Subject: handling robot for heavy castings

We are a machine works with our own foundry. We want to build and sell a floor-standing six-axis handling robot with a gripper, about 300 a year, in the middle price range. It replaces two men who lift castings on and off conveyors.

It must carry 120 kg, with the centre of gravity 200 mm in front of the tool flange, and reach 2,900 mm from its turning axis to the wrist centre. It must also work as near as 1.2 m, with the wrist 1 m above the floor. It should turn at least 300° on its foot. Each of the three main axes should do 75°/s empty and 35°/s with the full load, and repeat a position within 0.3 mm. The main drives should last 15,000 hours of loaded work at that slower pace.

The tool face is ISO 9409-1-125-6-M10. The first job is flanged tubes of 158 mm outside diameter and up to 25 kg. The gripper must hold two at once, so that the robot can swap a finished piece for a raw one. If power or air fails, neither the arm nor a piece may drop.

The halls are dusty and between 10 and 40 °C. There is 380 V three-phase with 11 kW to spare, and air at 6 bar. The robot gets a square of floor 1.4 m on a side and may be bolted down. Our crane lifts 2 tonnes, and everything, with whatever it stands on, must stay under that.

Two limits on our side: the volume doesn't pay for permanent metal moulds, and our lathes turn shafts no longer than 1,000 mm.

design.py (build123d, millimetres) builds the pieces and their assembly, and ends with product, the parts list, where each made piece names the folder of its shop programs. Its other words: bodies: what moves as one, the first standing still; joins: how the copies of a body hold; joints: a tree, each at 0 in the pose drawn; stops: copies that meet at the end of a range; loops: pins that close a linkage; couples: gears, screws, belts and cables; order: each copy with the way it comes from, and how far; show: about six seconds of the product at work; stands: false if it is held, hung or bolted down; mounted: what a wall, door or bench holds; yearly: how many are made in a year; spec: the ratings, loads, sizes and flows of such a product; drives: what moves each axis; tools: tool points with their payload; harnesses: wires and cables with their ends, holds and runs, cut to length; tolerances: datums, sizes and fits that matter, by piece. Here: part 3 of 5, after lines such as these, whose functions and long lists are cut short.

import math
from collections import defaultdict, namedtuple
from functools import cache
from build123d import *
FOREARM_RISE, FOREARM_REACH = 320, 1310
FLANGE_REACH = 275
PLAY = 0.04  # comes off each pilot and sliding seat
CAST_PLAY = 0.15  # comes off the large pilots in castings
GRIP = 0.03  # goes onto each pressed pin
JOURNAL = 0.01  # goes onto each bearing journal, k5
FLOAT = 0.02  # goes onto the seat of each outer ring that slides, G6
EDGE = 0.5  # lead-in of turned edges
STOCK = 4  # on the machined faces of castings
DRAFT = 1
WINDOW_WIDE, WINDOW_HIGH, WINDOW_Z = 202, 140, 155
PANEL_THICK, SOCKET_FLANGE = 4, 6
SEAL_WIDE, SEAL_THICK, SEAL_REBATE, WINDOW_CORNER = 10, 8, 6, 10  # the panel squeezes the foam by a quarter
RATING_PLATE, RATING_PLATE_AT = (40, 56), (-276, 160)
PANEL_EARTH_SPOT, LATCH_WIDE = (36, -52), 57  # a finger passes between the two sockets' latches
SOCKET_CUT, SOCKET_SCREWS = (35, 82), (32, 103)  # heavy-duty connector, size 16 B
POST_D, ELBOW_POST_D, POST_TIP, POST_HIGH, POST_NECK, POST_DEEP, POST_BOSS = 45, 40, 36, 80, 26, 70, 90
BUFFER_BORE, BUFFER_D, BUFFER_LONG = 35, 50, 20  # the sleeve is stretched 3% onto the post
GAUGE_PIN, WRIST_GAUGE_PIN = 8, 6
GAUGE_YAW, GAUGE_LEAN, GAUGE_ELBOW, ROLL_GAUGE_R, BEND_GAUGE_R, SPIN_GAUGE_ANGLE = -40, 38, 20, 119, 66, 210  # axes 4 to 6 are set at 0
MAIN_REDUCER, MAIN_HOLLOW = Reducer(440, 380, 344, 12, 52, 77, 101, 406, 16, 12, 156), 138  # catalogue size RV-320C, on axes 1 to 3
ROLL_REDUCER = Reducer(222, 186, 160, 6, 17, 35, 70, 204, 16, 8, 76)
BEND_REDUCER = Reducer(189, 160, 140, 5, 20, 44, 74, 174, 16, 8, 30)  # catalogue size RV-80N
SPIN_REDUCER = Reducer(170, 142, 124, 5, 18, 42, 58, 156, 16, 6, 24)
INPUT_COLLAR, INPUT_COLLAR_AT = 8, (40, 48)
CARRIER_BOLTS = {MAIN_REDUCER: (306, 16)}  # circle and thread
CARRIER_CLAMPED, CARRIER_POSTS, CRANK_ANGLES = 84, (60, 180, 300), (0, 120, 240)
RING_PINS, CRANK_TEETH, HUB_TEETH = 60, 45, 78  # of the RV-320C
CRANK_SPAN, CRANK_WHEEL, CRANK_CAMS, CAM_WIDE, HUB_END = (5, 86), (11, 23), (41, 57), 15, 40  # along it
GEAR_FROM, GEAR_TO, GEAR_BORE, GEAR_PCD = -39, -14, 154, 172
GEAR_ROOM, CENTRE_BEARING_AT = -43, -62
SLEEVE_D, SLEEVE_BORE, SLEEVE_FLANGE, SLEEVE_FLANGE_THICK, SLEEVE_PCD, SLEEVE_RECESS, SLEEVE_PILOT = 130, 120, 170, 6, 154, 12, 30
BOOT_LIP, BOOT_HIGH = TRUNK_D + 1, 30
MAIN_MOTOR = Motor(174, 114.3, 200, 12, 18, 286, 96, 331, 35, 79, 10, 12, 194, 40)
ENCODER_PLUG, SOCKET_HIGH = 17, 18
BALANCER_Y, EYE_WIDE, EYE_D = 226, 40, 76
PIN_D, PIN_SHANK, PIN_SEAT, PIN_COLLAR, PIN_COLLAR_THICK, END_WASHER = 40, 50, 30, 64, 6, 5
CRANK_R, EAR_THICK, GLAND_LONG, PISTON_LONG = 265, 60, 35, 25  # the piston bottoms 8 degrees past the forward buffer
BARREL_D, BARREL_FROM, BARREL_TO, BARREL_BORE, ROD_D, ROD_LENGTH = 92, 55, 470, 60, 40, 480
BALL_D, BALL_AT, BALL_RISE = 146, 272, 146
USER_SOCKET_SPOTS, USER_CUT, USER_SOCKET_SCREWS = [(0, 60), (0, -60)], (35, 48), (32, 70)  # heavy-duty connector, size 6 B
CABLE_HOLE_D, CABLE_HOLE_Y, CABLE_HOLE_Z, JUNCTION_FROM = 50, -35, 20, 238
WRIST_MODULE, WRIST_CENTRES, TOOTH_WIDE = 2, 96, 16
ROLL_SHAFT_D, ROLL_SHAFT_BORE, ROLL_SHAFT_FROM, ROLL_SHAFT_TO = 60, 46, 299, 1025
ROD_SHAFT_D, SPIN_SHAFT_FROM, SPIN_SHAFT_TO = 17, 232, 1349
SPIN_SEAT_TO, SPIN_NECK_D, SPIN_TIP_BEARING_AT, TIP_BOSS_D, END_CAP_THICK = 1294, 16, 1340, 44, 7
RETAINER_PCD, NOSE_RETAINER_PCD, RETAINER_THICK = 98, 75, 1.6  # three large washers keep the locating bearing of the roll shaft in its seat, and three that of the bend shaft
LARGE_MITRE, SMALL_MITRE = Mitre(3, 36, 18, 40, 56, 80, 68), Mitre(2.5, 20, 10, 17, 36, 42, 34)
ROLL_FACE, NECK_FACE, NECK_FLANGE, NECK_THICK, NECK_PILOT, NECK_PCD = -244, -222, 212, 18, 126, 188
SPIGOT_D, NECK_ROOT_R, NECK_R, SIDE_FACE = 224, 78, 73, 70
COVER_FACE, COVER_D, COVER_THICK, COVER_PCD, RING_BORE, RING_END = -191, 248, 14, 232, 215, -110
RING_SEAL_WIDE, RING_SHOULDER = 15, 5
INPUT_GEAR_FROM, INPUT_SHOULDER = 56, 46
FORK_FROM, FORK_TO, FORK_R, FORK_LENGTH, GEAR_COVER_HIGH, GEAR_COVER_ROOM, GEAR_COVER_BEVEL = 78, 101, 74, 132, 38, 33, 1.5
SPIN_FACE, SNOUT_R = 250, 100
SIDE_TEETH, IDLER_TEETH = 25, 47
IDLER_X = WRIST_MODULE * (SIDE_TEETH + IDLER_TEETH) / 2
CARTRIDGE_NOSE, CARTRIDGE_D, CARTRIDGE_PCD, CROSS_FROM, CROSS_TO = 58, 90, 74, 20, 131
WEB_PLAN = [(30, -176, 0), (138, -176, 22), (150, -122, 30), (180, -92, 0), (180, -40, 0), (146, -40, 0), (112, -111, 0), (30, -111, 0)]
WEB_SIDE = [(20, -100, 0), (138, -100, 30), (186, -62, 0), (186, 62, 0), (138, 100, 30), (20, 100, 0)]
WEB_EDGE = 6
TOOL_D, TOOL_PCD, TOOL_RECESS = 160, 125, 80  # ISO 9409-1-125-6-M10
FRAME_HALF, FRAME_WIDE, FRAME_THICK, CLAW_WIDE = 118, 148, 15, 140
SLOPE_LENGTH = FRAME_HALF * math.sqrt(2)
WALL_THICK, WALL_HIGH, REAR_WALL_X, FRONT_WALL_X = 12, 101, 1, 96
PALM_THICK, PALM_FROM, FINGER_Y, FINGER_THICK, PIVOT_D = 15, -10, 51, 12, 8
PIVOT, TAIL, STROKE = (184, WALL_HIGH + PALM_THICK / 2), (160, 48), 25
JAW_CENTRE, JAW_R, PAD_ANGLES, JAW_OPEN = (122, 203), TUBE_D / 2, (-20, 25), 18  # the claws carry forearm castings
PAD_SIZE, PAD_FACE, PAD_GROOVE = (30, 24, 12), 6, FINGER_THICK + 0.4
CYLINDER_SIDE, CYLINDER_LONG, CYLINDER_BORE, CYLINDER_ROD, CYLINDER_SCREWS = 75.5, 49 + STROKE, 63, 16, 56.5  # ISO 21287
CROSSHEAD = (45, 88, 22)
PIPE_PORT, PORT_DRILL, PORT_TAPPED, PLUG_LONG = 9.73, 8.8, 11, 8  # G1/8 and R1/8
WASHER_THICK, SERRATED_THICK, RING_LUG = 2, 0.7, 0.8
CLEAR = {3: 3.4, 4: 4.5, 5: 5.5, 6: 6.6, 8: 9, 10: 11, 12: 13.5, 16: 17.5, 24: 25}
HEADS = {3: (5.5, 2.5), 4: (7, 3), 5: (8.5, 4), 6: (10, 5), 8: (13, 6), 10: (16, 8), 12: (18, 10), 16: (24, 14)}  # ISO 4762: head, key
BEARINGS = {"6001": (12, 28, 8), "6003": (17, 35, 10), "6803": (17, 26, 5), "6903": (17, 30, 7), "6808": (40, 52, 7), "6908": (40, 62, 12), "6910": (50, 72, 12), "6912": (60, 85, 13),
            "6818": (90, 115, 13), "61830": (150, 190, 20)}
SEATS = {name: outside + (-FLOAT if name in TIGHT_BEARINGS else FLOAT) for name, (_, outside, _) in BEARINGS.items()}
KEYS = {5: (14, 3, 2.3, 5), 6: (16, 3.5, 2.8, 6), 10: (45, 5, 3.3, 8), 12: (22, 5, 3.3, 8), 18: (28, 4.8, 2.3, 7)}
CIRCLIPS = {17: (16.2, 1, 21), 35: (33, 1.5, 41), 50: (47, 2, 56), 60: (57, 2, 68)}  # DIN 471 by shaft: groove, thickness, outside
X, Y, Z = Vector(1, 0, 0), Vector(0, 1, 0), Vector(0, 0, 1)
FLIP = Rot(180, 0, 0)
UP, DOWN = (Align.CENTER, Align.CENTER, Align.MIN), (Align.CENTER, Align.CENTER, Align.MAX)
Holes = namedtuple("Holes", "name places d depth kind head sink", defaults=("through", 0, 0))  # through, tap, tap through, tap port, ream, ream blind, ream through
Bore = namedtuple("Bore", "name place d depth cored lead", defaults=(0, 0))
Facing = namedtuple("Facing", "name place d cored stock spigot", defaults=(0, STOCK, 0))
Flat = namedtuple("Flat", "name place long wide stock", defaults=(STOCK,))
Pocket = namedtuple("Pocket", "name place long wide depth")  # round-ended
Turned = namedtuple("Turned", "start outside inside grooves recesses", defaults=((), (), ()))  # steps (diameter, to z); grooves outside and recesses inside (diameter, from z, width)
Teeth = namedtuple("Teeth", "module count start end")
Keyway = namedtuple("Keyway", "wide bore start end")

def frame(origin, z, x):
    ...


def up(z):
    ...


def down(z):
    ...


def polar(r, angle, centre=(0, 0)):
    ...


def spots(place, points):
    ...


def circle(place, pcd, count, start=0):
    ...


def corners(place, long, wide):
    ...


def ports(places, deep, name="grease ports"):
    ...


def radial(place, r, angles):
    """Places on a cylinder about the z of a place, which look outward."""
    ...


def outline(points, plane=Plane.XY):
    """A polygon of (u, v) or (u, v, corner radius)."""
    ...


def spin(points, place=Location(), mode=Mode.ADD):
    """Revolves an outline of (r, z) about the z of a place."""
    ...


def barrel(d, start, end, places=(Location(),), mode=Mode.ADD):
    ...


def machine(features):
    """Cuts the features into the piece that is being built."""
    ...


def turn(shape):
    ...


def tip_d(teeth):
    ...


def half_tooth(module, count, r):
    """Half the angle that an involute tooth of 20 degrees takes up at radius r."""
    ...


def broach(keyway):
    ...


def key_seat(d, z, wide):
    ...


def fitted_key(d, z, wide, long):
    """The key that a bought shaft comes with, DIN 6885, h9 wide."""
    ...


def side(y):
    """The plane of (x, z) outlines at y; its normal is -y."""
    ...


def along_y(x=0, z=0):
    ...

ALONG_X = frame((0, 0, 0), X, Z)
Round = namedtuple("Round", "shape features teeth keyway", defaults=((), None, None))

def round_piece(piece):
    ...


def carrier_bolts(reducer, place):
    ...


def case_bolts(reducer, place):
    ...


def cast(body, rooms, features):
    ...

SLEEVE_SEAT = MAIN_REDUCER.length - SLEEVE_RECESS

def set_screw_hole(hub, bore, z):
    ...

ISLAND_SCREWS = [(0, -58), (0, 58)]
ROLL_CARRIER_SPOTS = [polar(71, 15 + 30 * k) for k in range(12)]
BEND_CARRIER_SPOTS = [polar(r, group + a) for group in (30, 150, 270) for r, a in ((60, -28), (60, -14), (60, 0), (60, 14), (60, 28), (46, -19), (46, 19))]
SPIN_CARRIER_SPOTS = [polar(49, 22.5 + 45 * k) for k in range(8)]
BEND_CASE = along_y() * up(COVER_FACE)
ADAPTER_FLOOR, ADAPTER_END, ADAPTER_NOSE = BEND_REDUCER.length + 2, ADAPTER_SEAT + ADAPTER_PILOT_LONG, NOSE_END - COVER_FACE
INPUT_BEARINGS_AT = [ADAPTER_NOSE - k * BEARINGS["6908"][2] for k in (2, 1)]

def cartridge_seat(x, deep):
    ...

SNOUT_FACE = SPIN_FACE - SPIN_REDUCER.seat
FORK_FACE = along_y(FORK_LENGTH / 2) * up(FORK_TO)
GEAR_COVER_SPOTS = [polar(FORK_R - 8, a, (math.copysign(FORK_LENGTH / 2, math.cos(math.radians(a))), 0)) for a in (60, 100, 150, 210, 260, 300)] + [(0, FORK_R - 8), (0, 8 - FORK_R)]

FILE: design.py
TILT_FEATURES = [
    Facing("cover face", BEND_CASE * FLIP, COVER_D + 16, RING_BORE - 2 * STOCK),
    Bore("ring bore", BEND_CASE * FLIP, RING_BORE, RING_END - RING_SHOULDER - COVER_FACE, RING_BORE - 2 * STOCK, 1),
    Holes("cover screws", circle(BEND_CASE * FLIP, COVER_PCD, 10), 6, 13, "tap"),
    Holes("cover dowels", circle(BEND_CASE * FLIP, COVER_PCD, 2, 90), 8, 12, "ream blind"),
    Flat("fork face", FORK_FACE, FORK_LENGTH + 2 * FORK_R + 20, 2 * FORK_R + 10),
    Bore("fork bearing seat", along_y() * up(FORK_TO), SEATS["6818"], BEARINGS["6818"][2], 104, 1),
    Bore("cartridge recess", along_y(2 * IDLER_X) * up(FORK_TO), CARTRIDGE_D + 8, FORK_TO - SIDE_FACE, CARTRIDGE_NOSE - 2 * STOCK),
    *cartridge_seat(2 * IDLER_X, 42),
    Holes("idler pin", [along_y(IDLER_X) * up(FORK_TO)], 16, FORK_TO - FORK_FROM + 1, "ream through"),
    Facing("snout face", ALONG_X * up(SNOUT_FACE), 2 * SNOUT_R + 16, 124),
    Bore("reducer pilot", ALONG_X * up(SNOUT_FACE), SPIN_REDUCER.body, 17, 124, 1),
    Holes("case screws", case_bolts(SPIN_REDUCER, ALONG_X * up(SNOUT_FACE)), 6, 13, "tap"),
    ports(radial(ALONG_X * up(SNOUT_FACE - 17), SNOUT_R, (0, 180)), 38),
    Holes("gauge hole of axis 5", [along_y(-BEND_GAUGE_R) * up(FORK_TO)], WRIST_GAUGE_PIN, FORK_TO - FORK_FROM + 1, "ream through"),
    Holes("gauge hole of axis 6", radial(ALONG_X * up(SNOUT_FACE - 10), SNOUT_R, [SPIN_GAUGE_ANGLE]), WRIST_GAUGE_PIN, 9, "ream blind"),  # a bar with two pins joins it to the flange's
]


@cache
def tilt_housing_body():
    shaft = 2 * IDLER_X
    with BuildPart() as web:
        extrude(outline(WEB_PLAN), 110, both=True, taper=DRAFT)
        extrude(outline(WEB_SIDE, side(0)), 200, mode=Mode.INTERSECT)
        fillet(web.edges(Select.NEW).filter_by_position(Axis.Y, -200, -115).filter_by_position(Axis.X, 40, 200), WEB_EDGE)
    with BuildPart() as part:
        spin([(0, COVER_FACE - STOCK), (COVER_D / 2, COVER_FACE - 2), (COVER_D / 2, RING_END, 4), (0, RING_END)], along_y())
        add(web.part)
        spin([(0, shaft - 1), (86, shaft + 1, 10), (SNOUT_R - 4, 176), (SNOUT_R, 178, 3), (SNOUT_R, SNOUT_FACE + 2), (0, SNOUT_FACE + STOCK)], ALONG_X)
        spin([(0, -46), (45, -46, 16), (45, 44), (60, 62), (60, FORK_FROM + 4), (0, FORK_FROM + 4)], along_y(shaft))
        with BuildSketch(Plane(FORK_FACE * up(STOCK))):
            SlotCenterToCenter(FORK_LENGTH, 2 * FORK_R)
        extrude(amount=FORK_FROM - FORK_TO - STOCK)
    return part.part


@cache
def tilt_housing_rooms():
    shaft, bore = 2 * IDLER_X, CARTRIDGE_NOSE / 2 - STOCK
    with BuildPart() as part:
        barrel(RING_BORE - 2 * STOCK, COVER_FACE - 40, RING_END + 2, [along_y()])
        extrude(outline([(40, -162), (124, -162, 10), (131, -125, 10), (40, -125)]), 80, both=True)
        barrel(106, FORK_FROM - 2, FORK_TO + 40, [along_y()])
        spin([(0, -32), (31, -32, 8), (31, 30), (bore, 32), (bore, SIDE_FACE + STOCK), (CARTRIDGE_D / 2, SIDE_FACE + STOCK), (CARTRIDGE_D / 2, FORK_TO + 40), (0, FORK_TO + 40)], along_y(shaft))
        spin([(0, shaft), (30, shaft), (30, 160), (44, 160, 6), (44, 184), (63, 186), (63, SNOUT_FACE + 40), (0, SNOUT_FACE + 40)], ALONG_X)
    return part.part


def make_tilt_housing():
    return cast(tilt_housing_body(), tilt_housing_rooms(), TILT_FEATURES)


COVER_PORTS = [p * FLIP for p in spots(up(-COVER_THICK), [(0, 0), polar(88, -78)])]  # the inlet of reducer 5, and the drain of the dry room round it
WRIST_COVER = Round(Turned(-COVER_THICK, [(COVER_D, 0), (RING_BORE - CAST_PLAY, 3)], [(0, 0), (BEND_REDUCER.carrier, 3)]), [
    Holes("carrier screws", [p * FLIP for p in spots(up(-COVER_THICK), BEND_CARRIER_SPOTS)], CLEAR[8], COVER_THICK),
    Holes("rim screws", circle(down(-COVER_THICK), COVER_PCD, 10), CLEAR[6], COVER_THICK),
    Holes("dowels", circle(down(-COVER_THICK), COVER_PCD, 2, 90), 8, COVER_THICK, "ream through"),
    ports(COVER_PORTS, COVER_THICK + 3)])
GEAR_COVER_FEATURES = [Pocket("gear room", down(0), FORK_LENGTH + 2 * FORK_R - 36, 2 * FORK_R - 36, GEAR_COVER_ROOM),
                       Holes("rim screws", spots(up(GEAR_COVER_HIGH), GEAR_COVER_SPOTS), CLEAR[6], GEAR_COVER_HIGH, "through", 11, 13),
                       Holes("gauge way", [Pos(-FORK_LENGTH / 2 - BEND_GAUGE_R, 0, GEAR_COVER_HIGH)], CLEAR[6], GEAR_COVER_HIGH),
                       ports([frame((way * 45, way * FORK_R, GEAR_COVER_ROOM - 9), Y * way, X) for way in (1, -1)], 19)]
TILT_FEATURES.append(Holes("gear cover screws", spots(FORK_FACE, GEAR_COVER_SPOTS), 6, 12, "tap"))
FORK_BEARING_AT = FORK_TO - BEARINGS["6818"][2]
CARTRIDGE = Round(Turned(SMALL_MITRE.back, [(CARTRIDGE_NOSE - PLAY, SIDE_FACE), (CARTRIDGE_D + 6, FORK_BEARING_AT), (CARTRIDGE_D + JOURNAL, FORK_TO)],
                         [(SEATS["6003"], SMALL_MITRE.back + 10), (30, FORK_TO - 10), (SEATS["6003"], FORK_TO)]),
                  [Holes("flange screws", circle(up(FORK_TO), CARTRIDGE_PCD, 4, 45), CLEAR[6], FORK_TO - SIDE_FACE, "through", 11, 7)])
SIDE_GEAR_TEETH = Teeth(WRIST_MODULE, SIDE_TEETH, FORK_TO + 2, FORK_TO + 2 + TOOTH_WIDE)
IDLER_GEAR_TEETH = SIDE_GEAR_TEETH._replace(count=IDLER_TEETH)
CROSS_SHAFT = Round(Turned(CROSS_FROM, [(ROD_SHAFT_D + JOURNAL, CROSS_TO)]), [key_seat(ROD_SHAFT_D, SMALL_MITRE.key_at, 5), key_seat(ROD_SHAFT_D, FORK_TO + 13, 5)])
SIDE_GEAR = Round(Turned(FORK_TO + 1, [(34, SIDE_GEAR_TEETH.start), (tip_d(SIDE_GEAR_TEETH), SIDE_GEAR_TEETH.end), (34, CROSS_TO)], [(ROD_SHAFT_D, CROSS_TO)]),
                  [set_screw_hole(34, ROD_SHAFT_D, CROSS_TO - 6)], SIDE_GEAR_TEETH, Keyway(5, ROD_SHAFT_D, FORK_TO + 1, CROSS_TO))
IDLER_BEARING_AT, IDLER_SEAT = IDLER_GEAR_TEETH.end - 12, BEARINGS["6003"][1] - JOURNAL  # here the outer ring turns and is the tight one
IDLER_GEAR = Round(Turned(IDLER_GEAR_TEETH.start, [(tip_d(IDLER_GEAR_TEETH), IDLER_GEAR_TEETH.end)], [(30, IDLER_BEARING_AT), (IDLER_SEAT, IDLER_GEAR_TEETH.end)]), (), IDLER_GEAR_TEETH)
IDLER_PIN = Round(Turned(FORK_FROM + 1, [(16 + GRIP, FORK_TO), (22, IDLER_BEARING_AT), (ROD_SHAFT_D - FLOAT, FORK_TO + GEAR_COVER_ROOM - 0.5)], (),
                         [(CIRCLIPS[17][0], IDLER_BEARING_AT + 10, 1.1)]))  # the gear cover keeps it from working out
TOOL_BACK = SPIN_FACE - FLANGE_REACH
TOOL_DOWEL = polar(TOOL_PCD / 2, 90)
TOOL_FLANGE = Round(Turned(TOOL_BACK - 3, [(TOOL_D, 0)], [(SPIN_REDUCER.carrier, TOOL_BACK), (50, -8), (TOOL_RECESS, 0)]), [
    Holes("carrier screws", spots(Location(), SPIN_CARRIER_SPOTS), CLEAR[8], -TOOL_BACK, "through", 14, 12),
    Holes("tool screws", circle(Location(), TOOL_PCD, 6), 10, 18, "tap"),
    Holes("tool dowel", [Pos(*TOOL_DOWEL)], 10, 12, "ream"),
    Holes("gauge hole", radial(up(TOOL_BACK / 2), TOOL_D / 2, [SPIN_GAUGE_ANGLE - 180]), WRIST_GAUGE_PIN, 9, "ream blind")])


def make_wrist_cover():
    return round_piece(WRIST_COVER)


def make_gear_cover():
    with BuildPart() as part:
        with BuildSketch():
            SlotCenterToCenter(FORK_LENGTH, 2 * FORK_R)
        extrude(amount=GEAR_COVER_HIGH)
        chamfer(part.faces().sort_by(Axis.Z)[-1].edges(), GEAR_COVER_BEVEL)
        machine(GEAR_COVER_FEATURES)
    return part.part


def make_cartridge():
    return round_piece(CARTRIDGE)


def make_cross_shaft():
    return round_piece(CROSS_SHAFT)


def make_side_gear():
    return round_piece(SIDE_GEAR)


def make_idler_gear():
    return round_piece(IDLER_GEAR)


def make_idler_pin():
    return round_piece(IDLER_PIN)


def make_tool_flange():
    return round_piece(TOOL_FLANGE)


# ================================================================ gripper
CLAWS = [Rot(0, 0, a) * frame((FRAME_HALF, 0, FRAME_THICK), X + Z, Z - X) for a in (0, 180)]
GRIPPER_SCREWS = [polar(TOOL_PCD / 2, a) for a in (60, 120, 240, 300)]
FRAME_PLATE_FEATURES = [Bore("centring bore", up(FRAME_THICK), TOOL_RECESS, FRAME_THICK + 0.5, TOOL_RECESS - 4, EDGE),
                        Holes("flange screws", spots(up(FRAME_THICK), GRIPPER_SCREWS), CLEAR[10], FRAME_THICK),
                        Holes("dowel", [Pos(*TOOL_DOWEL, FRAME_THICK)], 10, FRAME_THICK, "ream through")]
CENTRING_RING = Round(Turned(-8, [(TOOL_RECESS - PLAY, 0), (TOOL_RECESS + 3 * GRIP, 10)], [(66, 10)]))
DRIVER_SLOT_X = (FRAME_HALF - GRIPPER_SCREWS[0][0]) * math.sqrt(2) - FRAME_THICK / 2
SLOPE_FEATURES = [Pocket("driver slot", Pos(DRIVER_SLOT_X, way * GRIPPER_SCREWS[0][1]), 41, 18, FRAME_THICK + 0.5) for way in (1, -1)]
HOSE_CLAMP = frame((SLOPE_LENGTH - 38, CLAW_WIDE / 2, -FRAME_THICK / 2), Y, X - Z)
SLOPE_THREADS = [Holes("hose clamp", [HOSE_CLAMP], 6, 11, "tap")]
PALM_SCREW_Y = 55
WALL_THREADS = Holes("palm screws", [frame((y, WALL_HIGH, WALL_THICK / 2), Y, X) for y in (-PALM_SCREW_Y, PALM_SCREW_Y)], 6, 12, "tap")
FINGER_SCREW_X = (52, 72)
PALM_FEATURES = [Holes("wall screws", [Pos(x + WALL_THICK / 2, y, PALM_THICK) for x in (REAR_WALL_X, FRONT_WALL_X) for y in (-PALM_SCREW_Y, PALM_SCREW_Y)], CLEAR[6], PALM_THICK),
                 Holes("finger screws", [Pos(x, y, PALM_THICK) for x in FINGER_SCREW_X for y in (-FINGER_Y, FINGER_Y)], CLEAR[6], PALM_THICK),
                 Holes("pivot", [along_y(PIVOT[0], PALM_THICK / 2) * up(CROSSHEAD[1] / 2)], PIVOT_D, CROSSHEAD[1], "ream through")]
CROSSHEAD_REAR = 10 - CROSSHEAD[0]
CROSSHEAD_FEATURES = [Holes("pin", [along_y() * up(CROSSHEAD[1] / 2)], PIVOT_D, CROSSHEAD[1], "ream through"),
                      Holes("push rod", [ALONG_X * down(CROSSHEAD_REAR)], 10, 15, "tap")]
PIN_CLIP = FINGER_Y + FINGER_THICK / 2 + 0.3
LEVER_PIN = Round(Turned(-62, [(PIVOT_D - PLAY, 62)], (), [(6, -PIN_CLIP - 0.75, 0.75), (6, PIN_CLIP, 0.75)]))


def make_frame_plate():
    with BuildPart() as part:
        with BuildSketch():
            RectangleRounded(2 * FRAME_HALF, FRAME_WIDE, 3)
        extrude(amount=FRAME_THICK)
        machine(FRAME_PLATE_FEATURES)
    return part.part


def make_centring_ring():
    return round_piece(CENTRING_RING)


def make_slope_plate():
    with BuildPart() as part:
        extrude(outline([(0, 0), (FRAME_THICK, -FRAME_THICK), (SLOPE_LENGTH - FRAME_THICK, -FRAME_THICK), (SLOPE_LENGTH, 0)], Plane.XZ), CLAW_WIDE / 2, both=True)
        machine(SLOPE_FEATURES + SLOPE_THREADS)
    return part.part


REAR_WALL_FEATURES = [Holes("cylinder screws", corners(Pos(0, TAIL[1], WALL_THICK), CYLINDER_SCREWS, CYLINDER_SCREWS), CLEAR[8], WALL_THICK), WALL_THREADS]


def make_rear_wall():
    with BuildPart() as part:
        Box(CLAW_WIDE, WALL_HIGH, WALL_THICK, align=(Align.CENTER, Align.MIN, Align.MIN))
        machine(REAR_WALL_FEATURES)
    return part.part


def make_front_wall():
    with BuildPart() as part:
        Box(CLAW_WIDE, WALL_HIGH, WALL_THICK, align=(Align.CENTER, Align.MIN, Align.MIN))
        barrel(30, 0, WALL_THICK, [Pos(0, TAIL[1])], Mode.SUBTRACT)
        machine([WALL_THREADS])
    return part.part


def make_palm():
    half = [(PALM_FROM, CLAW_WIDE / 2, 4), (PIVOT[0] - 34, CLAW_WIDE / 2, 4), (PIVOT[0] - 34, CROSSHEAD[1] / 2, 3), (PIVOT[0] + 11, CROSSHEAD[1] / 2, 2)]
    with BuildPart() as part:
        extrude(outline(half + [(x, -y, r) for x, y, r in half[::-1]]), PALM_THICK)
        machine(PALM_FEATURES)
    return part.part


def jaw_point(out, angle, along=0, lever=False):
    """A point of a finger, so far out from the gripped tube and along the pad's facet; a lever's is mirrored, and swung open."""
    x, y = polar(along, 90 - angle, polar(JAW_R + out, 180 - angle, JAW_CENTRE))
    if not lever:
        return x, y
    dx, dy = 2 * JAW_CENTRE[0] - x - PIVOT[0], y - PIVOT[1]
    return polar(math.hypot(dx, dy), math.degrees(math.atan2(dy, dx)) - JAW_OPEN, PIVOT)


def finger_tip(lever):
    """The crooked end that carries two pads, from the back of the finger round to its face."""
    low, high = PAD_ANGLES
    knee, back = math.tan(math.radians(high - low) / 2), PAD_FACE + 17
    return [(*jaw_point(back, low, -24, lever), 20), (*jaw_point(back, low, (JAW_R + back) * knee, lever), 20), (*jaw_point(back, high, 16, lever), 8),
            (*jaw_point(PAD_FACE, high, 16, lever), 0), (*jaw_point(PAD_FACE, low, (JAW_R + PAD_FACE) * knee, lever), 8), (*jaw_point(PAD_FACE, low, -24, lever), 10)]


def pad_seats(lever):
    seats = [(Vector(*jaw_point(PAD_FACE, a, 0, lever)), Vector(*jaw_point(0, a, 0, lever))) for a in PAD_ANGLES]
    return [frame(at + Z * FINGER_THICK / 2, face - at, (face - at).cross(Z)) for at, face in seats]


PALM_FACE = WALL_HIGH + PALM_THICK
FINGER_FEATURES = [Holes("pad screws", pad_seats(False), 4, 8, "tap"),
                   Holes("foot screws", [frame((x, PALM_FACE, FINGER_THICK / 2), -Y, X) for x in FINGER_SCREW_X], 6, 12, "tap")]
TAIL_ANGLE = math.degrees(math.atan2(PIVOT[1] - TAIL[1], PIVOT[0] - TAIL[0]))
LEVER_FEATURES = [Holes("pad screws", pad_seats(True), 4, 8, "tap"),
                  Holes("pivot", [Pos(*PIVOT, FINGER_THICK)], PIVOT_D, FINGER_THICK, "ream through"),
                  Pocket("tail slot", Pos(*polar(2.3, TAIL_ANGLE, TAIL), FINGER_THICK) * Rot(0, 0, TAIL_ANGLE), PIVOT_D + 6, PIVOT_D + 0.1, FINGER_THICK + 0.5)]


def make_fixed_finger():
    with BuildPart() as part:
        left, right = FINGER_SCREW_X[0] - 9, FINGER_SCREW_X[1] + 9
        extrude(outline([(left, PALM_FACE, 0), *finger_tip(False), (right, PALM_FACE + 14, 4), (right, PALM_FACE, 0)]), FINGER_THICK)
        machine(FINGER_FEATURES)
    return part.part


def make_lever():
    def beside(centre, across, along=0):
        return polar(along, TAIL_ANGLE, polar(across, TAIL_ANGLE - 90, centre))

    with BuildPart() as part:
        extrude(outline([(*beside(TAIL, -11, -12), 10), (*beside(TAIL, 11, -12), 10), (*beside(PIVOT, 14), 20), *finger_tip(True), (*beside(PIVOT, -14), 20)]), FINGER_THICK)
        machine(LEVER_FEATURES)
    return part.part


PAD_HOLE = Holes("screw", [up(PAD_FACE)], CLEAR[4], PAD_FACE, "through", 9.4)


def make_finger_pad():
    with BuildPart() as part:
        with Locations(up(PAD_FACE)):
            Box(*PAD_SIZE, align=DOWN)
        Box(PAD_SIZE[0], PAD_GROOVE, PAD_SIZE[2], align=DOWN, mode=Mode.SUBTRACT)
        machine([PAD_HOLE])
    return part.part


def make_crosshead():
    with BuildPart() as part:
        with Locations((CROSSHEAD_REAR, 0, 0)):
            Box(*CROSSHEAD, align=(Align.MIN, Align.CENTER, Align.CENTER))
        machine(CROSSHEAD_FEATURES)
    return part.part


def make_lever_pin():
    return round_piece(LEVER_PIN)


# ================================================================ bought units
def tube(bore, outside, start, end):
    with BuildPart() as part:
        spin([(bore / 2, start), (outside / 2, start), (outside / 2, end), (bore / 2, end)])
    return part.part


def hexagon(across, start, end, place=Location(), mode=Mode.ADD):
    with BuildSketch(mode=Mode.PRIVATE) as sketch:
        RegularPolygon(across / 2, 6, major_radius=False)
    extrude(place * up(start) * sketch.sketch, end - start, mode=mode)


def reducer_rings(reducer):
    """Bore, outside and width of a reducer's two angular-contact output bearings, and where each starts."""
    wide, behind = min(25, round(reducer.length / 5)), 13 if reducer in CARRIER_BOLTS else 3  # those of axes 1 to 3 have a lip seal at each end
    return reducer.carrier - 10, reducer.carrier + 0.6 * (reducer.body - reducer.carrier), wide, (reducer.nose + 12, reducer.length - wide - behind)


def carrier_holes(reducer):
    if reducer in CARRIER_BOLTS:
        screw = CARRIER_BOLTS[reducer][1]
        return [Holes("carrier screws", carrier_bolts(reducer, up(reducer.length)), CLEAR[screw], reducer.length, "through", HEADS[screw][0] + 1, reducer.length - CARRIER_CLAMPED),
                Holes("sleeve screws", circle(up(SLEEVE_SEAT), SLEEVE_PCD, 4), 6, 13, "tap")]
    points = {ROLL_REDUCER: ROLL_CARRIER_SPOTS, BEND_REDUCER: BEND_CARRIER_SPOTS, SPIN_REDUCER: SPIN_CARRIER_SPOTS}[reducer]
    return [Holes("output screws", [p * FLIP for p in spots(Location(), points)], 8, 14, "tap through")]


def make_reducer_case(reducer):
    _, outside, wide, (first, second) = reducer_rings(reducer)
    rear = [(outside - 8, second + wide + 2), (outside, reducer.length - 1)] if reducer in CARRIER_BOLTS else [(reducer.carrier - 8, reducer.length - 1)]
    play = PLAY if reducer is BEND_REDUCER else CAST_PLAY
    with BuildPart() as part:
        turn(Turned(reducer.nose, [(reducer.body, reducer.top), (reducer.flange, reducer.seat), (reducer.body - play, reducer.length - 1)],
                    [(outside, first - 2), (outside - 8, first), (outside, second + wide), *rear]))
        machine([Holes("case screws", case_bolts(reducer, down(reducer.top)), CLEAR[reducer.case_screw], reducer.seat - reducer.top)])
    return part.part


def crank_wheel_d(reducer):
    return reducer.input_d * CRANK_TEETH / HUB_TEETH


def crank_places(reducer):
    return spots(Location(), [polar((reducer.input_d + crank_wheel_d(reducer)) / 2, a) for a in CRANK_ANGLES]) * (reducer in CARRIER_BOLTS)


def make_reducer_crank(reducer):
    """A planet wheel on a shaft, with a cam for each cycloid disc."""
    wheel = crank_wheel_d(reducer)
    with BuildPart() as part:
        turn(Turned(CRANK_SPAN[0], [(30, CRANK_WHEEL[0]), (wheel - 1, CRANK_WHEEL[1]), (30, CRANK_SPAN[1])]))
        for throw, start in zip((2.5, -2.5), CRANK_CAMS):
            barrel(0.6 * wheel, start, start + CAM_WIDE, [Pos(throw, 0)])
    return part.part


def make_reducer_carrier(reducer):
    bore, outside, wide, (first, second) = reducer_rings(reducer)
    hollow = [(reducer.input_d, HUB_END), (MAIN_HOLLOW, SLEEVE_SEAT), (SLEEVE_FLANGE + 4, reducer.length)]
    rear = [(bore - 0.1, second + wide + 0.1), (reducer.carrier - CAST_PLAY, reducer.length)] if reducer in CARRIER_BOLTS else [(bore - 0.1, reducer.length)]
    grooved = [(reducer.input_d, INPUT_COLLAR_AT[0] - 0.05), (reducer.input_d + INPUT_COLLAR + 0.1, INPUT_COLLAR_AT[1] + 0.05), (reducer.input_d, reducer.length)]
    plain = [(reducer.input_d, reducer.length)]
    inside = {MAIN_REDUCER: hollow, ROLL_REDUCER: plain, BEND_REDUCER: [(14, 30), *plain], SPIN_REDUCER: [(0, 15), *grooved]}[reducer]
    with BuildPart() as part:
        turn(Turned(0, [(reducer.carrier - CAST_PLAY, first - 0.1), (bore - 0.1, first + wide + 0.1), (outside - 1, second - 0.1), *rear], inside))
        machine(carrier_holes(reducer))
        if reducer is BEND_REDUCER:  # grease ways from the inlet, past the discs, to the mitre gears' room
            way, angles = reducer.input_d / 2 + 12, [a + 90 for a in CRANK_ANGLES]
            barrel(8, 0, way, radial(up(24), 0, angles), Mode.SUBTRACT)
            barrel(12, 18, reducer.length, [Pos(*polar(way, a)) for a in angles], Mode.SUBTRACT)
        for place in crank_places(reducer):
            wheel = crank_wheel_d(reducer)
            for d, (start, end), play in ((30.1, CRANK_SPAN, 0.1), (wheel + 0.6, CRANK_WHEEL, 0.5), (0.6 * wheel + 6, (CRANK_CAMS[0], CRANK_CAMS[1] + CAM_WIDE), 0.5)):
                barrel(d, start - play, end + play, [place], Mode.SUBTRACT)
    return part.part


def make_reducer_bearing(reducer):
    bore, outside, wide, _ = reducer_rings(reducer)
    return tube(bore, outside, 0, wide)


def make_lip_seal(shaft, outside, wide):
    """The lip is drawn 0.5 into the shaft that it presses on."""
    r, rim = shaft / 2 - 0.5, outside / 2
    with BuildPart() as part:
        spin([(r + 1, 0), (rim, 0), (rim, wide), (rim - 1.5, wide), (rim - 1.5, 2), (r + 2.5, 2), (r + 2.5, wide - 1), (r, wide - 1), (r, wide - 4)])
    return part.part


def make_end_cap():
    d = BEARINGS["6001"][1]
    return round_piece(Round(Turned(-END_CAP_THICK, [(d + 0.25, 0)], [(d - 4, -2), (0, 0)])))


def make_reducer_seal(reducer):
    return make_lip_seal(reducer.carrier, reducer_rings(reducer)[1], 10)


HUB_THREADS = [Holes("gear screws", circle(down(GEAR_TO), GEAR_PCD, 6), 6, 11, "tap through")]


def make_centre_hub():
    with BuildPart() as part:
        turn(Turned(CENTRE_BEARING_AT, [(150 + JOURNAL, CENTRE_BEARING_AT + 20), (GEAR_BORE - PLAY, GEAR_TO), (188, GEAR_TO + 11), (MAIN_REDUCER.input_d - 0.1, HUB_END - 0.2)], [(SLEEVE_D + 3, HUB_END - 0.2)]))
        machine(HUB_THREADS)
    return part.part


def make_roll_input():
    floor, end = FOREARM_REACH + ROLL_FACE - ROLL_SHAFT_TO - 0.5, ROLL_REDUCER.length + 8
    with BuildPart() as part:
        turn(Turned(2, [(ROLL_REDUCER.input_d - 0.1, ROLL_REDUCER.length + 0.2), (ROLL_REDUCER.input_d + 8, end)], [(ROLL_SHAFT_BORE + 2, floor), (ROLL_SHAFT_D, end)]))
        broach(Keyway(18, ROLL_SHAFT_D, floor, end))
    return part.part


BEND_INPUT = Round(Turned(INPUT_GEAR_FROM, [(BEND_REDUCER.input_d - 0.1, ADAPTER_FLOOR + 2), (INPUT_SHOULDER, INPUT_BEARINGS_AT[0]), (LARGE_MITRE.bore + JOURNAL, ADAPTER_NOSE),
                                            (LARGE_MITRE.bore - PLAY, 13 - COVER_FACE - LARGE_MITRE.key_at)]),
                   [key_seat(LARGE_MITRE.bore, -COVER_FACE - LARGE_MITRE.key_at, 12)])


def make_input_shaft(reducer, mitre, start, apex):
    collar = [(reducer.input_d - 0.1, INPUT_COLLAR_AT[0]), (reducer.input_d + INPUT_COLLAR, INPUT_COLLAR_AT[1])]
    with BuildPart() as part:
        turn(Turned(start, [*collar, (reducer.input_d - 0.1, apex - mitre.back), (mitre.bore - PLAY, apex - mitre.key_at + 13)]))
        fitted_key(mitre.bore, apex - mitre.key_at + 1, mitre_key(mitre), KEYS[mitre_key(mitre)][0])
    return part.part


def mitre_key(mitre):
    return 5 if mitre.bore == ROD_SHAFT_D else 12


def mitre_screw(mitre):
    return set_screw_hole(mitre.hub, mitre.bore, mitre.key_at + 1)


def make_mitre_gear(mitre):
    """A stock straight mitre gear; the cones' apex is the origin, and a tooth lies over the keyway."""
    m, r, slant = mitre.module, mitre.module * mitre.teeth / 2, math.sqrt(0.5)
    cone = r / slant
    small, flank = 1 - mitre.face / cone, []
    for h in (-1.7 * m, -1.0 * m, -0.5 * m, 0, 0.5 * m, m):
        half = math.radians(half_tooth(m, mitre.teeth / slant, cone + h)) * 0.96
        rise = (cone + h) * math.cos(half) - cone
        flank.append(Vector(r + rise * slant, (cone + h) * math.sin(half), r - rise * slant))
    heel = flank + [Vector(p.X, -p.Y, p.Z) for p in flank[::-1]]
    tooth = Solid.make_loft([Wire.make_polygon(heel), Wire.make_polygon([p * small for p in heel])], ruled=True)
    root_r, root_z = r - 1.25 * m * slant, r + 1.25 * m * slant
    with BuildPart() as part:
        spin([(mitre.bore / 2, root_z * small + 0.3), (root_r * small + 0.3, root_z * small + 0.3), (root_r + 0.3, root_z + 0.3), (root_r - 2, root_z + 2.6), (mitre.hub / 2, root_z + 2.6),
              (mitre.hub / 2, mitre.back - 1), (mitre.bore / 2 + 2.5, mitre.back - 1), (mitre.bore / 2 + 2.5, mitre.back), (mitre.bore / 2, mitre.back)])
        with PolarLocations(0, mitre.teeth):
            add(tooth)
        broach(Keyway(mitre_key(mitre), mitre.bore, 0, mitre.back))
        machine([mitre_screw(mitre)])
    return part.part


def motor_sockets(motor):
    """Place and size of the power socket and the encoder socket."""
    return [(frame((motor.side / 2, 0, motor.plug_at), X, Z), motor.plug), (frame((motor.cap / 2, 0, (motor.body + motor.length) / 2), X, Z), ENCODER_PLUG)]


def motor_bays(motor):
    """Where stator and brake lie along the motor."""
    return (motor.flange + 14, round(0.7 * motor.body)), (round(0.76 * motor.body), motor.body - 14)


def make_motor_case(motor):
    half, notch = motor.side / 2, motor.pcd / 2 * math.sqrt(0.5) - HEADS[motor.screw][0] / 2 - 4
    with BuildPart() as part:
        with BuildSketch() as flange:
            Rectangle(motor.side, motor.side)
            chamfer(flange.vertices(), motor.side / 20)
        extrude(amount=motor.flange)
        with BuildSketch():
            Rectangle(motor.side, motor.side)
            with GridLocations(motor.side, motor.side, 2, 2):
                RectangleRounded(2 * (half - notch), 2 * (half - notch), motor.screw + 3, mode=Mode.SUBTRACT)
        extrude(amount=motor.body)
        with BuildSketch(Plane.XY.offset(motor.body)) as cap:
            Rectangle(motor.cap, motor.cap)
            chamfer(cap.vertices(), motor.cap / 4)
        extrude(amount=motor.length - motor.body)
        chamfer(part.faces().sort_by(Axis.Z)[-1].edges(), 3)
        with BuildSketch(*[Plane.XY.offset(z) for z in (motor.flange + 16, motor.plug_at - motor.plug)]):  # seams of the end shields
            Rectangle(motor.side + 2, motor.side + 2)
            Rectangle(motor.side - 3, motor.side - 3, mode=Mode.SUBTRACT)
        extrude(amount=2, mode=Mode.SUBTRACT)
        start, end = motor.flange + 24, motor.body - 16
        with BuildSketch(*[Plane(p) for p in radial(up((start + end) / 2), half, (90, 180, 270))]):  # sunk panels between the edge ribs
            RectangleRounded(end - start, 2 * notch - 20, 3)
        extrude(amount=-2.5, mode=Mode.SUBTRACT)
        for head in corners(up(motor.body), 2 * notch - 20, motor.side - 20) + circle(up(motor.length - 3), motor.cap - 16, 4, 45):  # screws of the rear shield and the encoder's cap
            barrel(8, 0, 4, [head])
            hexagon(4, 2, 4, head, Mode.SUBTRACT)
        barrel(motor.pilot - PLAY, -5, 0)
        for place, d in motor_sockets(motor):
            with Locations(place):
                Box(d + 10, d + 10, 4, align=UP)
            barrel(d, 0, SOCKET_HIGH, [place])
        barrel(0.85 * motor.side, motor.flange, motor.body - 14, mode=Mode.SUBTRACT)
        barrel(motor.cap - 12, motor.body, motor.length - 5, mode=Mode.SUBTRACT)
        barrel(motor.shaft + 5, -5, motor.body, mode=Mode.SUBTRACT)
        barrel(2 * motor.shaft + 10, motor.flange - 11, motor.body - 3, mode=Mode.SUBTRACT)
        barrel(CLEAR[motor.screw], 0, motor.flange, circle(Location(), motor.pcd, 4, 45), Mode.SUBTRACT)
        machine(eye_bolt_holes(motor))
    return part.part


def eye_bolt_holes(motor):
    return [Holes("eye bolts", [frame((motor.side / 2, y, 12), X, Y) for y in (-44, 44)], 8, 14, "tap through")] * (motor is MAIN_MOTOR)


def make_motor_stator(motor):
    (start, end), _ = motor_bays(motor)
    with BuildPart() as part:
        turn(Turned(start - 10, [(0.76 * motor.side, start + 6), (0.85 * motor.side, end - 8), (0.76 * motor.side, end + 8)], [(motor.side / 2 + 1.5, end + 8)]))
    return part.part


def rotor_thread(motor):
    return [Holes("end screw", [down(-motor.reach)], motor.end_screw, 2.4 * motor.end_screw, "tap through")]


def make_motor_rotor(motor):
    (start, end), _ = motor_bays(motor)
    journal = motor.shaft + 4.9
    with BuildPart() as part:
        turn(Turned(-motor.reach, [(motor.shaft - PLAY / 2, -6), (journal, motor.flange + 0.2), (journal + 8, start + 6), (motor.side / 2, end - 8), (journal, motor.body), (10, motor.body + 24)]))
        fitted_key(motor.shaft, -13 - 0.7 * motor.shaft, motor.key, 1.3 * motor.shaft)
        machine(rotor_thread(motor))
    return part.part


def make_motor_brake(motor):
    _, (start, end) = motor_bays(motor)
    with BuildPart() as part:
        turn(Turned(start, [(0.7 * motor.side, start + 5), (0.55 * motor.side, start + 10), (0.7 * motor.side, end)], [(motor.shaft + 5, end)]))
    return part.part


def make_motor_bearing(motor):
    return tube(motor.shaft + 5, 2 * motor.shaft + 10 - PLAY, 0, 11)


def make_motor_encoder(motor):
    return tube(10.1, motor.cap - 12, motor.body + 1, motor.body + 28)


def plug_sizes(d):
    """Height of an angled plug's elbow, and the length of its outlet."""
    return 26 + d, 16 + d


def make_angled_plug(d):
    high, out = plug_sizes(d)
    with BuildPart() as part:
        turn(Turned(6, [(d + 7, 24), (d + 1, 27), (d + 4, 32), (d - 1, high)], [(d, SOCKET_HIGH), (0, high)]))
        with Locations(up(high)):
            Sphere(d / 2 + 1)
        spin([(0, 0), (d / 2 - 1.5, 0), (d / 2 - 1.5, out - 14), (d / 2 + 1, out - 14), (d / 2 + 1, out - 5), (d / 2 - 3, out), (0, out)], up(high) * ALONG_X)
    return part.part


def make_eye_bolt():
    with BuildPart() as part:
        turn(Turned(-13, [(8, 0), (20, 6)]))
        with Locations(along_y(0, 18)):
            Torus(14, 3.8)
    return part.part


BALL_NECK = BALL_AT + BALL_D / 2 + 4

def make_balancer_barrel():  # its oil ways and the spherical bearings in its eyes are left out
    block = BARREL_TO - 88
    with BuildPart() as part:
        barrel(EYE_D, -EYE_WIDE / 2, EYE_WIDE / 2, [along_y()])
        Box(BARREL_FROM + 2, EYE_WIDE - 4, EYE_D - 20, align=(Align.MIN, Align.CENTER, Align.CENTER))
        spin([(0, BARREL_FROM), (BARREL_D / 2, BARREL_FROM, 8), (BARREL_D / 2, BARREL_TO, 4), (0, BARREL_TO)], ALONG_X)
        with Locations((block, 0, 30)):
            Box(36, 50, BALL_RISE - 4, align=UP)
        barrel(16, 0, 48, [Pos(block, 0, BALL_RISE)])  # relief valve
        hexagon(19, 26, 34, Pos(block, 0, BALL_RISE))
        barrel(30, BALL_NECK, block, [up(BALL_RISE) * ALONG_X])
        barrel(22, BALL_NECK, BALL_NECK + 18, [up(BALL_RISE) * ALONG_X], Mode.SUBTRACT)
        barrel(58, -40, -16, [along_y(block + 30, BALL_RISE - 40)])  # pressure gauge
        barrel(PIN_D + 0.1, -EYE_WIDE, EYE_WIDE, [along_y()], Mode.SUBTRACT)
        barrel(BARREL_BORE, BARREL_FROM + 12, BARREL_TO - GLAND_LONG, [ALONG_X], Mode.SUBTRACT)
        barrel(ROD_D + 0.1, BARREL_TO - GLAND_LONG, BARREL_TO, [ALONG_X], Mode.SUBTRACT)
    return part.part


def make_accumulator():
    with BuildPart() as part:
        r = BALL_D / 2
        spin([(0, -r), (r, -r, r - 9), (r, r - 4, r - 8), (0, r - 4)], ALONG_X)
        spin([(0, r - 10), (19, r - 10), (19, r + 4), (11, r + 4), (11, r + 20), (0, r + 20)], ALONG_X)
        spin([(0, 8 - r), (r - 8, 8 - r, r - 17), (r - 8, r - 12, r - 16), (5, r - 12), (5, r + 20), (0, r + 20)], ALONG_X, Mode.SUBTRACT)
    return part.part


def make_balancer_rod():
    with BuildPart() as part:
        barrel(EYE_D, -EYE_WIDE / 2, EYE_WIDE / 2, [along_y()])
        spin([(0, -ROD_LENGTH), (BARREL_BORE / 2 - 0.05, -ROD_LENGTH), (BARREL_BORE / 2 - 0.05, PISTON_LONG - ROD_LENGTH), (ROD_D / 2, PISTON_LONG - ROD_LENGTH), (ROD_D / 2, -60), (17, -56), (17, -28), (0, -28)], ALONG_X)
        barrel(PIN_D + 0.1, -EYE_WIDE, EYE_WIDE, [along_y()], Mode.SUBTRACT)
    return part.part


PISTON_AT, PISTON_THICK, PISTON_ROD_END = 16, 14, CYLINDER_LONG + 8
CYLINDER_PORTS = [frame((0, CYLINDER_SIDE / 2, z), Y, X) for z in (8, CYLINDER_LONG - 8)]
CYLINDER_HOLES = [Holes("mounting", corners(down(0), CYLINDER_SCREWS, CYLINDER_SCREWS), 8, 16, "tap through"), Holes("ports", CYLINDER_PORTS, PIPE_PORT, 8, "tap through")]
PISTON_HOLES = [Holes("rod thread", [up(PISTON_ROD_END)], 10, 16, "tap through")]


def make_grip_cylinder():
    with BuildPart() as part:
        with BuildSketch():
            RectangleRounded(CYLINDER_SIDE, CYLINDER_SIDE, 9)
        extrude(amount=CYLINDER_LONG)
        barrel(CYLINDER_BORE, PISTON_AT, PISTON_AT + PISTON_THICK + STROKE, mode=Mode.SUBTRACT)
        barrel(CYLINDER_ROD + 0.1, PISTON_AT, CYLINDER_LONG, mode=Mode.SUBTRACT)
        machine(CYLINDER_HOLES)
        barrel(4, 0, -18, CYLINDER_PORTS, Mode.SUBTRACT)
        barrel(5, 6, CYLINDER_LONG - 6, [Pos(0, CYLINDER_SIDE / 2 - 17)], Mode.SUBTRACT)
    return part.part


def make_grip_piston():
    with BuildPart() as part:
        turn(Turned(PISTON_AT, [(CYLINDER_BORE - 0.1, PISTON_AT + PISTON_THICK), (CYLINDER_ROD, PISTON_ROD_END)]))
        machine(PISTON_HOLES)
    return part.part


MANIFOLD_HIGH, VALVE_TOP, VALVE_ROWS = 24, 62, (-36, -12, 12, 36)
VALVE_PORTS = [Pos(x, y, VALVE_TOP) for y in VALVE_ROWS for x in (-11, 11)]
ISLAND_INLET, ISLAND_SOCKET = frame((11, -66, 12), -Y, Z), frame((-28, 0, 12), -X, Z)
ISLAND_EXHAUSTS = [frame((-11, way * 66, 12), Y * way, Z) for way in (-1, 1)]
ISLAND_HOLES = [Holes("ports", VALVE_PORTS + [ISLAND_INLET, *ISLAND_EXHAUSTS], PIPE_PORT, 8, "tap through")]


def make_valve_island():
    with BuildPart() as part:
        Box(56, 132, MANIFOLD_HIGH, align=UP)
        with Locations(*[(0, y, 0) for y in VALVE_ROWS]):
            Box(52, 22, VALVE_TOP, align=UP)
        barrel(12, 0, 12, [ISLAND_SOCKET])
        barrel(CLEAR[6], 0, MANIFOLD_HIGH, spots(Location(), ISLAND_SCREWS), Mode.SUBTRACT)
        machine(ISLAND_HOLES)
        barrel(8, 0, -60, [ISLAND_INLET], Mode.SUBTRACT)  # the supply gallery, with both valves set to open the claws; the spools are left out
        barrel(8, 0, -66, ISLAND_EXHAUSTS, Mode.SUBTRACT)
        barrel(5, 0, 12 - VALVE_TOP, VALVE_PORTS[:4], Mode.SUBTRACT)  # the ports of the two blanked stations are blind
    return part.part


def make_solenoid():
    with BuildPart() as part:
        extrude(outline([(26, 28), (84, 28, 3), (84, 64), (100, 64), (100, 82, 3), (84, 82), (84, 90, 3), (56, 90, 3), (56, 58), (26, 58)], Plane.XZ), 10.5, both=True)
        with BuildSketch(Plane.YZ.offset(99)):  # its lead loops from the plug back to the manifold
            with Locations((0, 73)):
                Circle(2.5)
        revolve(axis=Axis((99, 0, 50), Y), revolution_arc=180)
        barrel(5, 28, 99, [up(27) * ALONG_X])
    return part.part


def make_silencer():
    with BuildPart() as part:
        spin([(0, -7), (PIPE_PORT / 2, -7), (PIPE_PORT / 2, 1), (5.5, 1), (4, 20, 2), (0, 20)])
        hexagon(13, 0, 4)
    return part.part


FITTING_HIGH, ELBOW_HIGH, ELBOW_OUT, PILOT_HIGH = 22, 16, 22, 28


def make_straight_fitting():
    with BuildPart() as part:
        turn(Turned(-7, [(PIPE_PORT, 0), (13, FITTING_HIGH)], [(4, FITTING_HIGH)]))
        hexagon(14, 0, 8)
        barrel(4, 0, 8, mode=Mode.SUBTRACT)
    return part.part


def make_elbow_fitting():
    with BuildPart() as part:
        turn(Turned(-7, [(PIPE_PORT, 0), (13, ELBOW_HIGH + 7), (9, PILOT_HIGH)], [(2.5, PILOT_HIGH)]))
        hexagon(14, 0, 6)
        barrel(12, 0, ELBOW_OUT, [up(ELBOW_HIGH) * ALONG_X])
        barrel(4, 0, ELBOW_OUT, [up(ELBOW_HIGH) * ALONG_X], Mode.SUBTRACT)
        barrel(5, -7, ELBOW_HIGH + 3, mode=Mode.SUBTRACT)
    return part.part


def make_bulkhead(d, bore, inside, outside):
    with BuildPart() as part:
        turn(Turned(-inside, [(d, 0), (d - 3, outside)]))
        hexagon(d + 3, 0, 5)
        barrel(bore, -inside, outside, mode=Mode.SUBTRACT)
    return part.part


SOCKET_BODY, SOCKET_INSERT, HOOD_HIGH = 29, 12, 72


def socket_housing(screws, latch_high):
    with BuildPart() as part:
        for wide, long, start, end in ((43, screws[1] + 10, 0, SOCKET_FLANGE), (43, screws[1] - 10, SOCKET_FLANGE, SOCKET_BODY), (33, screws[1] - 25, -SOCKET_INSERT, 0)):
            with BuildSketch(Plane.XY.offset(start)):
                RectangleRounded(wide, long, 4)
            extrude(amount=end - start)
        with Locations(*[(0, way * (screws[1] / 2 - 22), 11) for way in (1, -1)]):  # latch levers
            Box(LATCH_WIDE, 18, latch_high, align=UP)
        barrel(CLEAR[4], 0, SOCKET_FLANGE, corners(Location(), *screws), Mode.SUBTRACT)
    return part.part


def make_user_socket():
    with BuildPart() as part:
        add(socket_housing(USER_SOCKET_SCREWS, 20))
        with BuildSketch(Plane.XY.offset(SOCKET_BODY)):
            RectangleRounded(45, USER_SOCKET_SCREWS[1] - 10, 5)
        extrude(amount=10)
        fillet(part.faces().sort_by(Axis.Z)[-1].edges(), 3)
    return part.part


def make_base_socket():
    with BuildPart() as part:
        add(socket_housing(SOCKET_SCREWS, 34))
        with BuildSketch(Plane.XY.offset(SOCKET_BODY)):
            RectangleRounded(43, SOCKET_SCREWS[1] - 10, 8)
        extrude(amount=HOOD_HIGH - 20, taper=3)
        hexagon(32, SOCKET_BODY + HOOD_HIGH - 20, SOCKET_BODY + HOOD_HIGH)
    return part.part


def make_panel_seal():
    with BuildPart() as part:
        with BuildSketch():
            RectangleRounded(WINDOW_WIDE + 2 * SEAL_WIDE, WINDOW_HIGH + 2 * SEAL_WIDE, WINDOW_CORNER + SEAL_WIDE)
            RectangleRounded(WINDOW_WIDE, WINDOW_HIGH, WINDOW_CORNER, mode=Mode.SUBTRACT)
        extrude(amount=SEAL_THICK)
    return part.part


def make_rating_plate():
    with BuildPart() as part:
        with BuildSketch():
            RectangleRounded(*RATING_PLATE, 4)
        extrude(amount=0.8)
    return part.part


def make_grommet():
    return round_piece(Round(Turned(-19, [(CABLE_HOLE_D + 8, -15.5), (CABLE_HOLE_D + 0.6, 0), (CABLE_HOLE_D + 4, 3)], [(34, 3)])))


def make_edge_guard():
    r = SLEEVE_BORE / 2
    with BuildPart() as part:
        spin([(r - 3, -14, 1), (r + 0.3, -14, 0), (r + 0.3, 0, 0), (r + 4, 0, 0), (r + 4, 3, 1), (r - 3, 3, 4)])
    return part.part


def make_cable_boot():
    """It plugs the sleeve's mouth and sheds water; the harness's greased jacket twists in its lip."""
    r, lip = SLEEVE_BORE / 2, BOOT_LIP / 2
    with BuildPart() as part:
        spin([(r - 4, -14, 1), (r + 0.3, -14), (r + 0.3, 0), (r + 9, 0), (r + 9, 3, 1), (r, 4), (lip + 2, BOOT_HIGH - 5), (lip + 1, BOOT_HIGH), (lip, BOOT_HIGH), (lip, BOOT_HIGH - 7), (r - 4, 2)])
    return part.part


def clamp_centre(d):
    return Pos(d / 2 + 14, 0, d / 2 + 2.5)


def make_pipe_clamp(d):
    """DIN 3016, rubber-lined; the bundle runs along y."""
    wide = 20 if d > 20 else 14
    with BuildPart() as part:
        barrel(d + 5, -wide / 2, wide / 2, [clamp_centre(d) * along_y()])
        with Locations((-8, 0, 0)):
            Box(d / 2 + 21, wide, 3, align=(Align.MIN, Align.CENTER, Align.MIN))
        barrel(d, -wide, wide, [clamp_centre(d) * along_y()], Mode.SUBTRACT)
        barrel(CLEAR[6], 0, 3, mode=Mode.SUBTRACT)
    return part.part


# ================================================================ standard parts
def make_cap_screw(d, long):
    head, key = HEADS[d]
    with BuildPart() as part:
        spin([(0, -long), (d / 2 - 0.5, -long), (d / 2, 0.5 - long), (d / 2, 0), (head / 2, 0), (head / 2, 0.9 * d), (head / 2 - 0.09 * d, d), (0, d)])
        hexagon(key, 0.45 * d, d, mode=Mode.SUBTRACT)
    return part.part


def make_countersunk_screw():
    with BuildPart() as part:
        spin([(0, -12), (2, -12), (2, -2.48), (4.48, 0), (0, 0)])
        hexagon(2.5, -1.76, 0, mode=Mode.SUBTRACT)
    return part.part


def make_set_screw(d, long):
    with BuildPart() as part:
        turn(Turned(-long, [(d, 0)]))
        hexagon(d / 2, -0.39 * long, 0, mode=Mode.SUBTRACT)
    return part.part


def make_grease_plug():
    with BuildPart() as part:
        turn(Turned(-PLUG_LONG, [(PIPE_PORT, 0)]))
        hexagon(5, -4, 0, mode=Mode.SUBTRACT)
    return part.part


def make_rod(d, start, end):
    return round_piece(Round(Turned(start, [(d, end)])))


def make_nut(d, across, high):
    with BuildPart() as part:
        hexagon(across, 0, high)
        barrel(d, 0, high, mode=Mode.SUBTRACT)
    return part.part


def raceway(name, play=0):
    """(r, z) along the inner ring's outside, with the groove in which the balls hold the rings together."""
    bore, outside, wide = BEARINGS[name]
    land, floor = (bore / 2 + part * (outside - bore) + play for part in (0.17, 0.1))
    return [(land, 0), (land, 0.3 * wide + play), (floor, 0.3 * wide + play), (floor, 0.7 * wide - play), (land, 0.7 * wide - play), (land, wide)]


def make_inner_ring(name):  # balls, cage and seals go with the outer ring
    bore, _, wide = BEARINGS[name]
    with BuildPart() as part:
        spin([(bore / 2, wide), (bore / 2, 0), *raceway(name)])
    return part.part


def make_outer_ring(name):
    _, outside, wide = BEARINGS[name]
    with BuildPart() as part:
        spin([(outside / 2, wide), (outside / 2, 0), *raceway(name, 0.05)])
    return part.part


def make_o_ring(bore, cord):
    with BuildPart() as part:
        Torus((bore + cord) / 2, cord / 2)
    return part.part


def make_key(wide):
    with BuildPart() as part:
        with BuildSketch(Plane.XY.offset(-KEYS[wide][1])):
            SlotOverall(KEYS[wide][0] - PLAY, wide - PLAY / 4)
        extrude(amount=KEYS[wide][3])
    return part.part


def open_ring(groove, thick, outside, gap):
    with BuildPart() as part:
        with BuildSketch():
            Circle(outside / 2)
            Circle(groove / 2, mode=Mode.SUBTRACT)
            Rectangle(outside, gap, align=(Align.MAX, Align.CENTER), mode=Mode.SUBTRACT)
        extrude(amount=thick)
    return part.part


def make_circlip(d):
    return open_ring(*CIRCLIPS[d], d / 5)


def make_e_clip():
    return open_ring(6, 0.7, 12, 5.2)


# ================================================================ assembly: each step names its copies, their body and their way in
# Every screw but the earth screws goes in with medium threadlocker, plugs and fittings with thread sealant, and each piloted flange and cover of a gear room on liquid gasket.
# Turntable, lower arm and elbow housing ride onto their reducers on two guide studs in the carrier's holes.
COPIES, BODIES, JOINS, JOINTS, COUPLES, LOOPS, STOPS, DRIVES, PLUGS, CLAMPS = defaultdict(list), defaultdict(list), [], [], [], [], [], [], {}, {}


def pointing(place, way=Z):
    return [round(v, 6) for v in (place * Pos(way)).position - place.position]


def last(piece):
    return f"{piece}-{len(COPIES[piece])}"


def copy_of(piece, body, place):
    COPIES[piece].append(place)
    BODIES[body].append(last(piece))
    return last(piece)


def put(names, way, travel):
    """way: a place whose z points to where the copies come from."""
    return [{"put": names, "from": pointing(way), "travel": travel}]


def led_in(names, place, *moves):
    """moves: straight ones in the place's frame, from the seat outward."""
    return [{"put": names, "path": [pointing(place, move) for move in moves]}]


def first(piece, body, place):
    return [{"put": [copy_of(piece, body, place)]}]


def fit(piece, body, places, travel=40, way=Location()):
    places = places if isinstance(places, list) else [places]
    return put([copy_of(piece, body, p) for p in places], places[0] * way, travel)


def screws(d, long, body, places, travel=0):
    return fit(f"Screw M{d}x{long}", body, places, long + 10 + travel)


def round_about(piece, body, places, travel, centre):
    """Copies that come in from the two sides of a link, and then along their own axes."""
    steps = []
    for way in (X, -X):
        half = [p for p in places if ((centre.inverse() * p).position.X > 1) == (way is X)]
        steps.append({"put": [copy_of(piece, body, p) for p in half], "path": [pointing(half[0], Z * travel), pointing(centre, way * 250)]})
    return steps


def group(name, steps, way, travel, *before):
    """before: moves in the frame of way, from the seat outward, that come before the straight one."""
    return [{"group": name, "steps": steps}, *(led_in(["@" + name], way, *before, Z * travel) if before else put(["@" + name], way, travel))]


def join(piece, other, how="press"):
    JOINS.append([last(piece), last(other), how])
    return []


def heads(place, features, name, over=0):
    """Where the screws' heads bear on a piece's holes, or on what lies over them."""
    holes = next(f for f in features if f.name == name)
    return [place * p * up(over - holes.sink) for p in holes.places]


def hinge(name, on, moves, place, **more):
    JOINTS.append({"name": name, "type": "hinge", "on": on, "moves": moves, "at": list(place.position), "axis": pointing(place), **more})


def geared(body, on, place, drive, ratio, between, **more):
    hinge(body, on, body, place)
    COUPLES.append({"follows": body, "drive": drive, "ratio": ratio, "between": between, **more})


def bearing(name, place, shaft, housing, way=Location(), travel=40):
    """shaft and housing: the body of the inner and the outer ring, and the copy that it is pressed on; a ring without one is a sliding fit."""
    rings = [copy_of(f"Bearing {name} {ring}", seat[0], place) for ring, seat in (("inner", shaft), ("outer", housing))]
    JOINS.extend([ring, on, "press"] for ring, seat in zip(rings, (shaft, housing)) for on in seat[1:])
    return put(rings, place * way, travel)


def plug_steps(body, place, features):
    return [step for p in heads(place, features, "grease ports") for step in fit("Grease plug", body, p, 15)]


def dowel_steps(d, body, piece, places):
    return [step for p in places for step in fit(f"Dowel {d}x24", body, p * up(-12)) + join(f"Dowel {d}x24", piece)]


def retainer_steps(body, place, features):
    return fit("Large washer", body, heads(place, features, "retainer screws")) + screws(6, 10, body, heads(place, features, "retainer screws", RETAINER_THICK))


def flange_screw_steps(body, places, centre):
    return round_about("Washer M10", body, places, 40, centre) + round_about("Screw M10x35", body, [p * up(WASHER_THICK) for p in places], 40, centre)


def stop_steps(axis, post, body, casting, place, meets):
    steps = fit(post, body, place, POST_DEEP + 10) + join(post, casting)
    steps += fit("Stop buffer", body, place * up(POST_HIGH - BUFFER_LONG)) + join("Stop buffer", post)
    ends = next(joint["range"] for joint in JOINTS if joint["name"] == f"axis {axis}")
    STOPS.extend({"joint": f"axis {axis}", "at": at, "between": [last("Stop buffer"), meets]} for at in ends)
    return steps


def earth_steps(place):
    return fit("Serrated washer", "base", place * up(RING_LUG), 20) + fit("Earth screw", "base", place * up(RING_LUG + SERRATED_THICK), 20)


def reducer_unit(name, reducer, case, carrier, feed):
    """case, carrier: (body, place); feed: the input's (piece, body, place)."""
    return [copy_of(f"{name} reducer case", *case), copy_of(f"{name} reducer carrier", *carrier), copy_of(*feed), copy_of(f"{name} reducer seal", case[0], case[1] * up(reducer.nose)),
            *[copy_of(f"{name} reducer bearing", case[0], case[1] * up(z)) for z in reducer_rings(reducer)[3]]]


def meshed(angle, toward, teeth, mate):
    """The angle of a tooth of the mate that lies in the direction toward, if a tooth of the gear lies at angle."""
    return toward + 180 + 180 / mate - (angle - toward) * teeth / mate
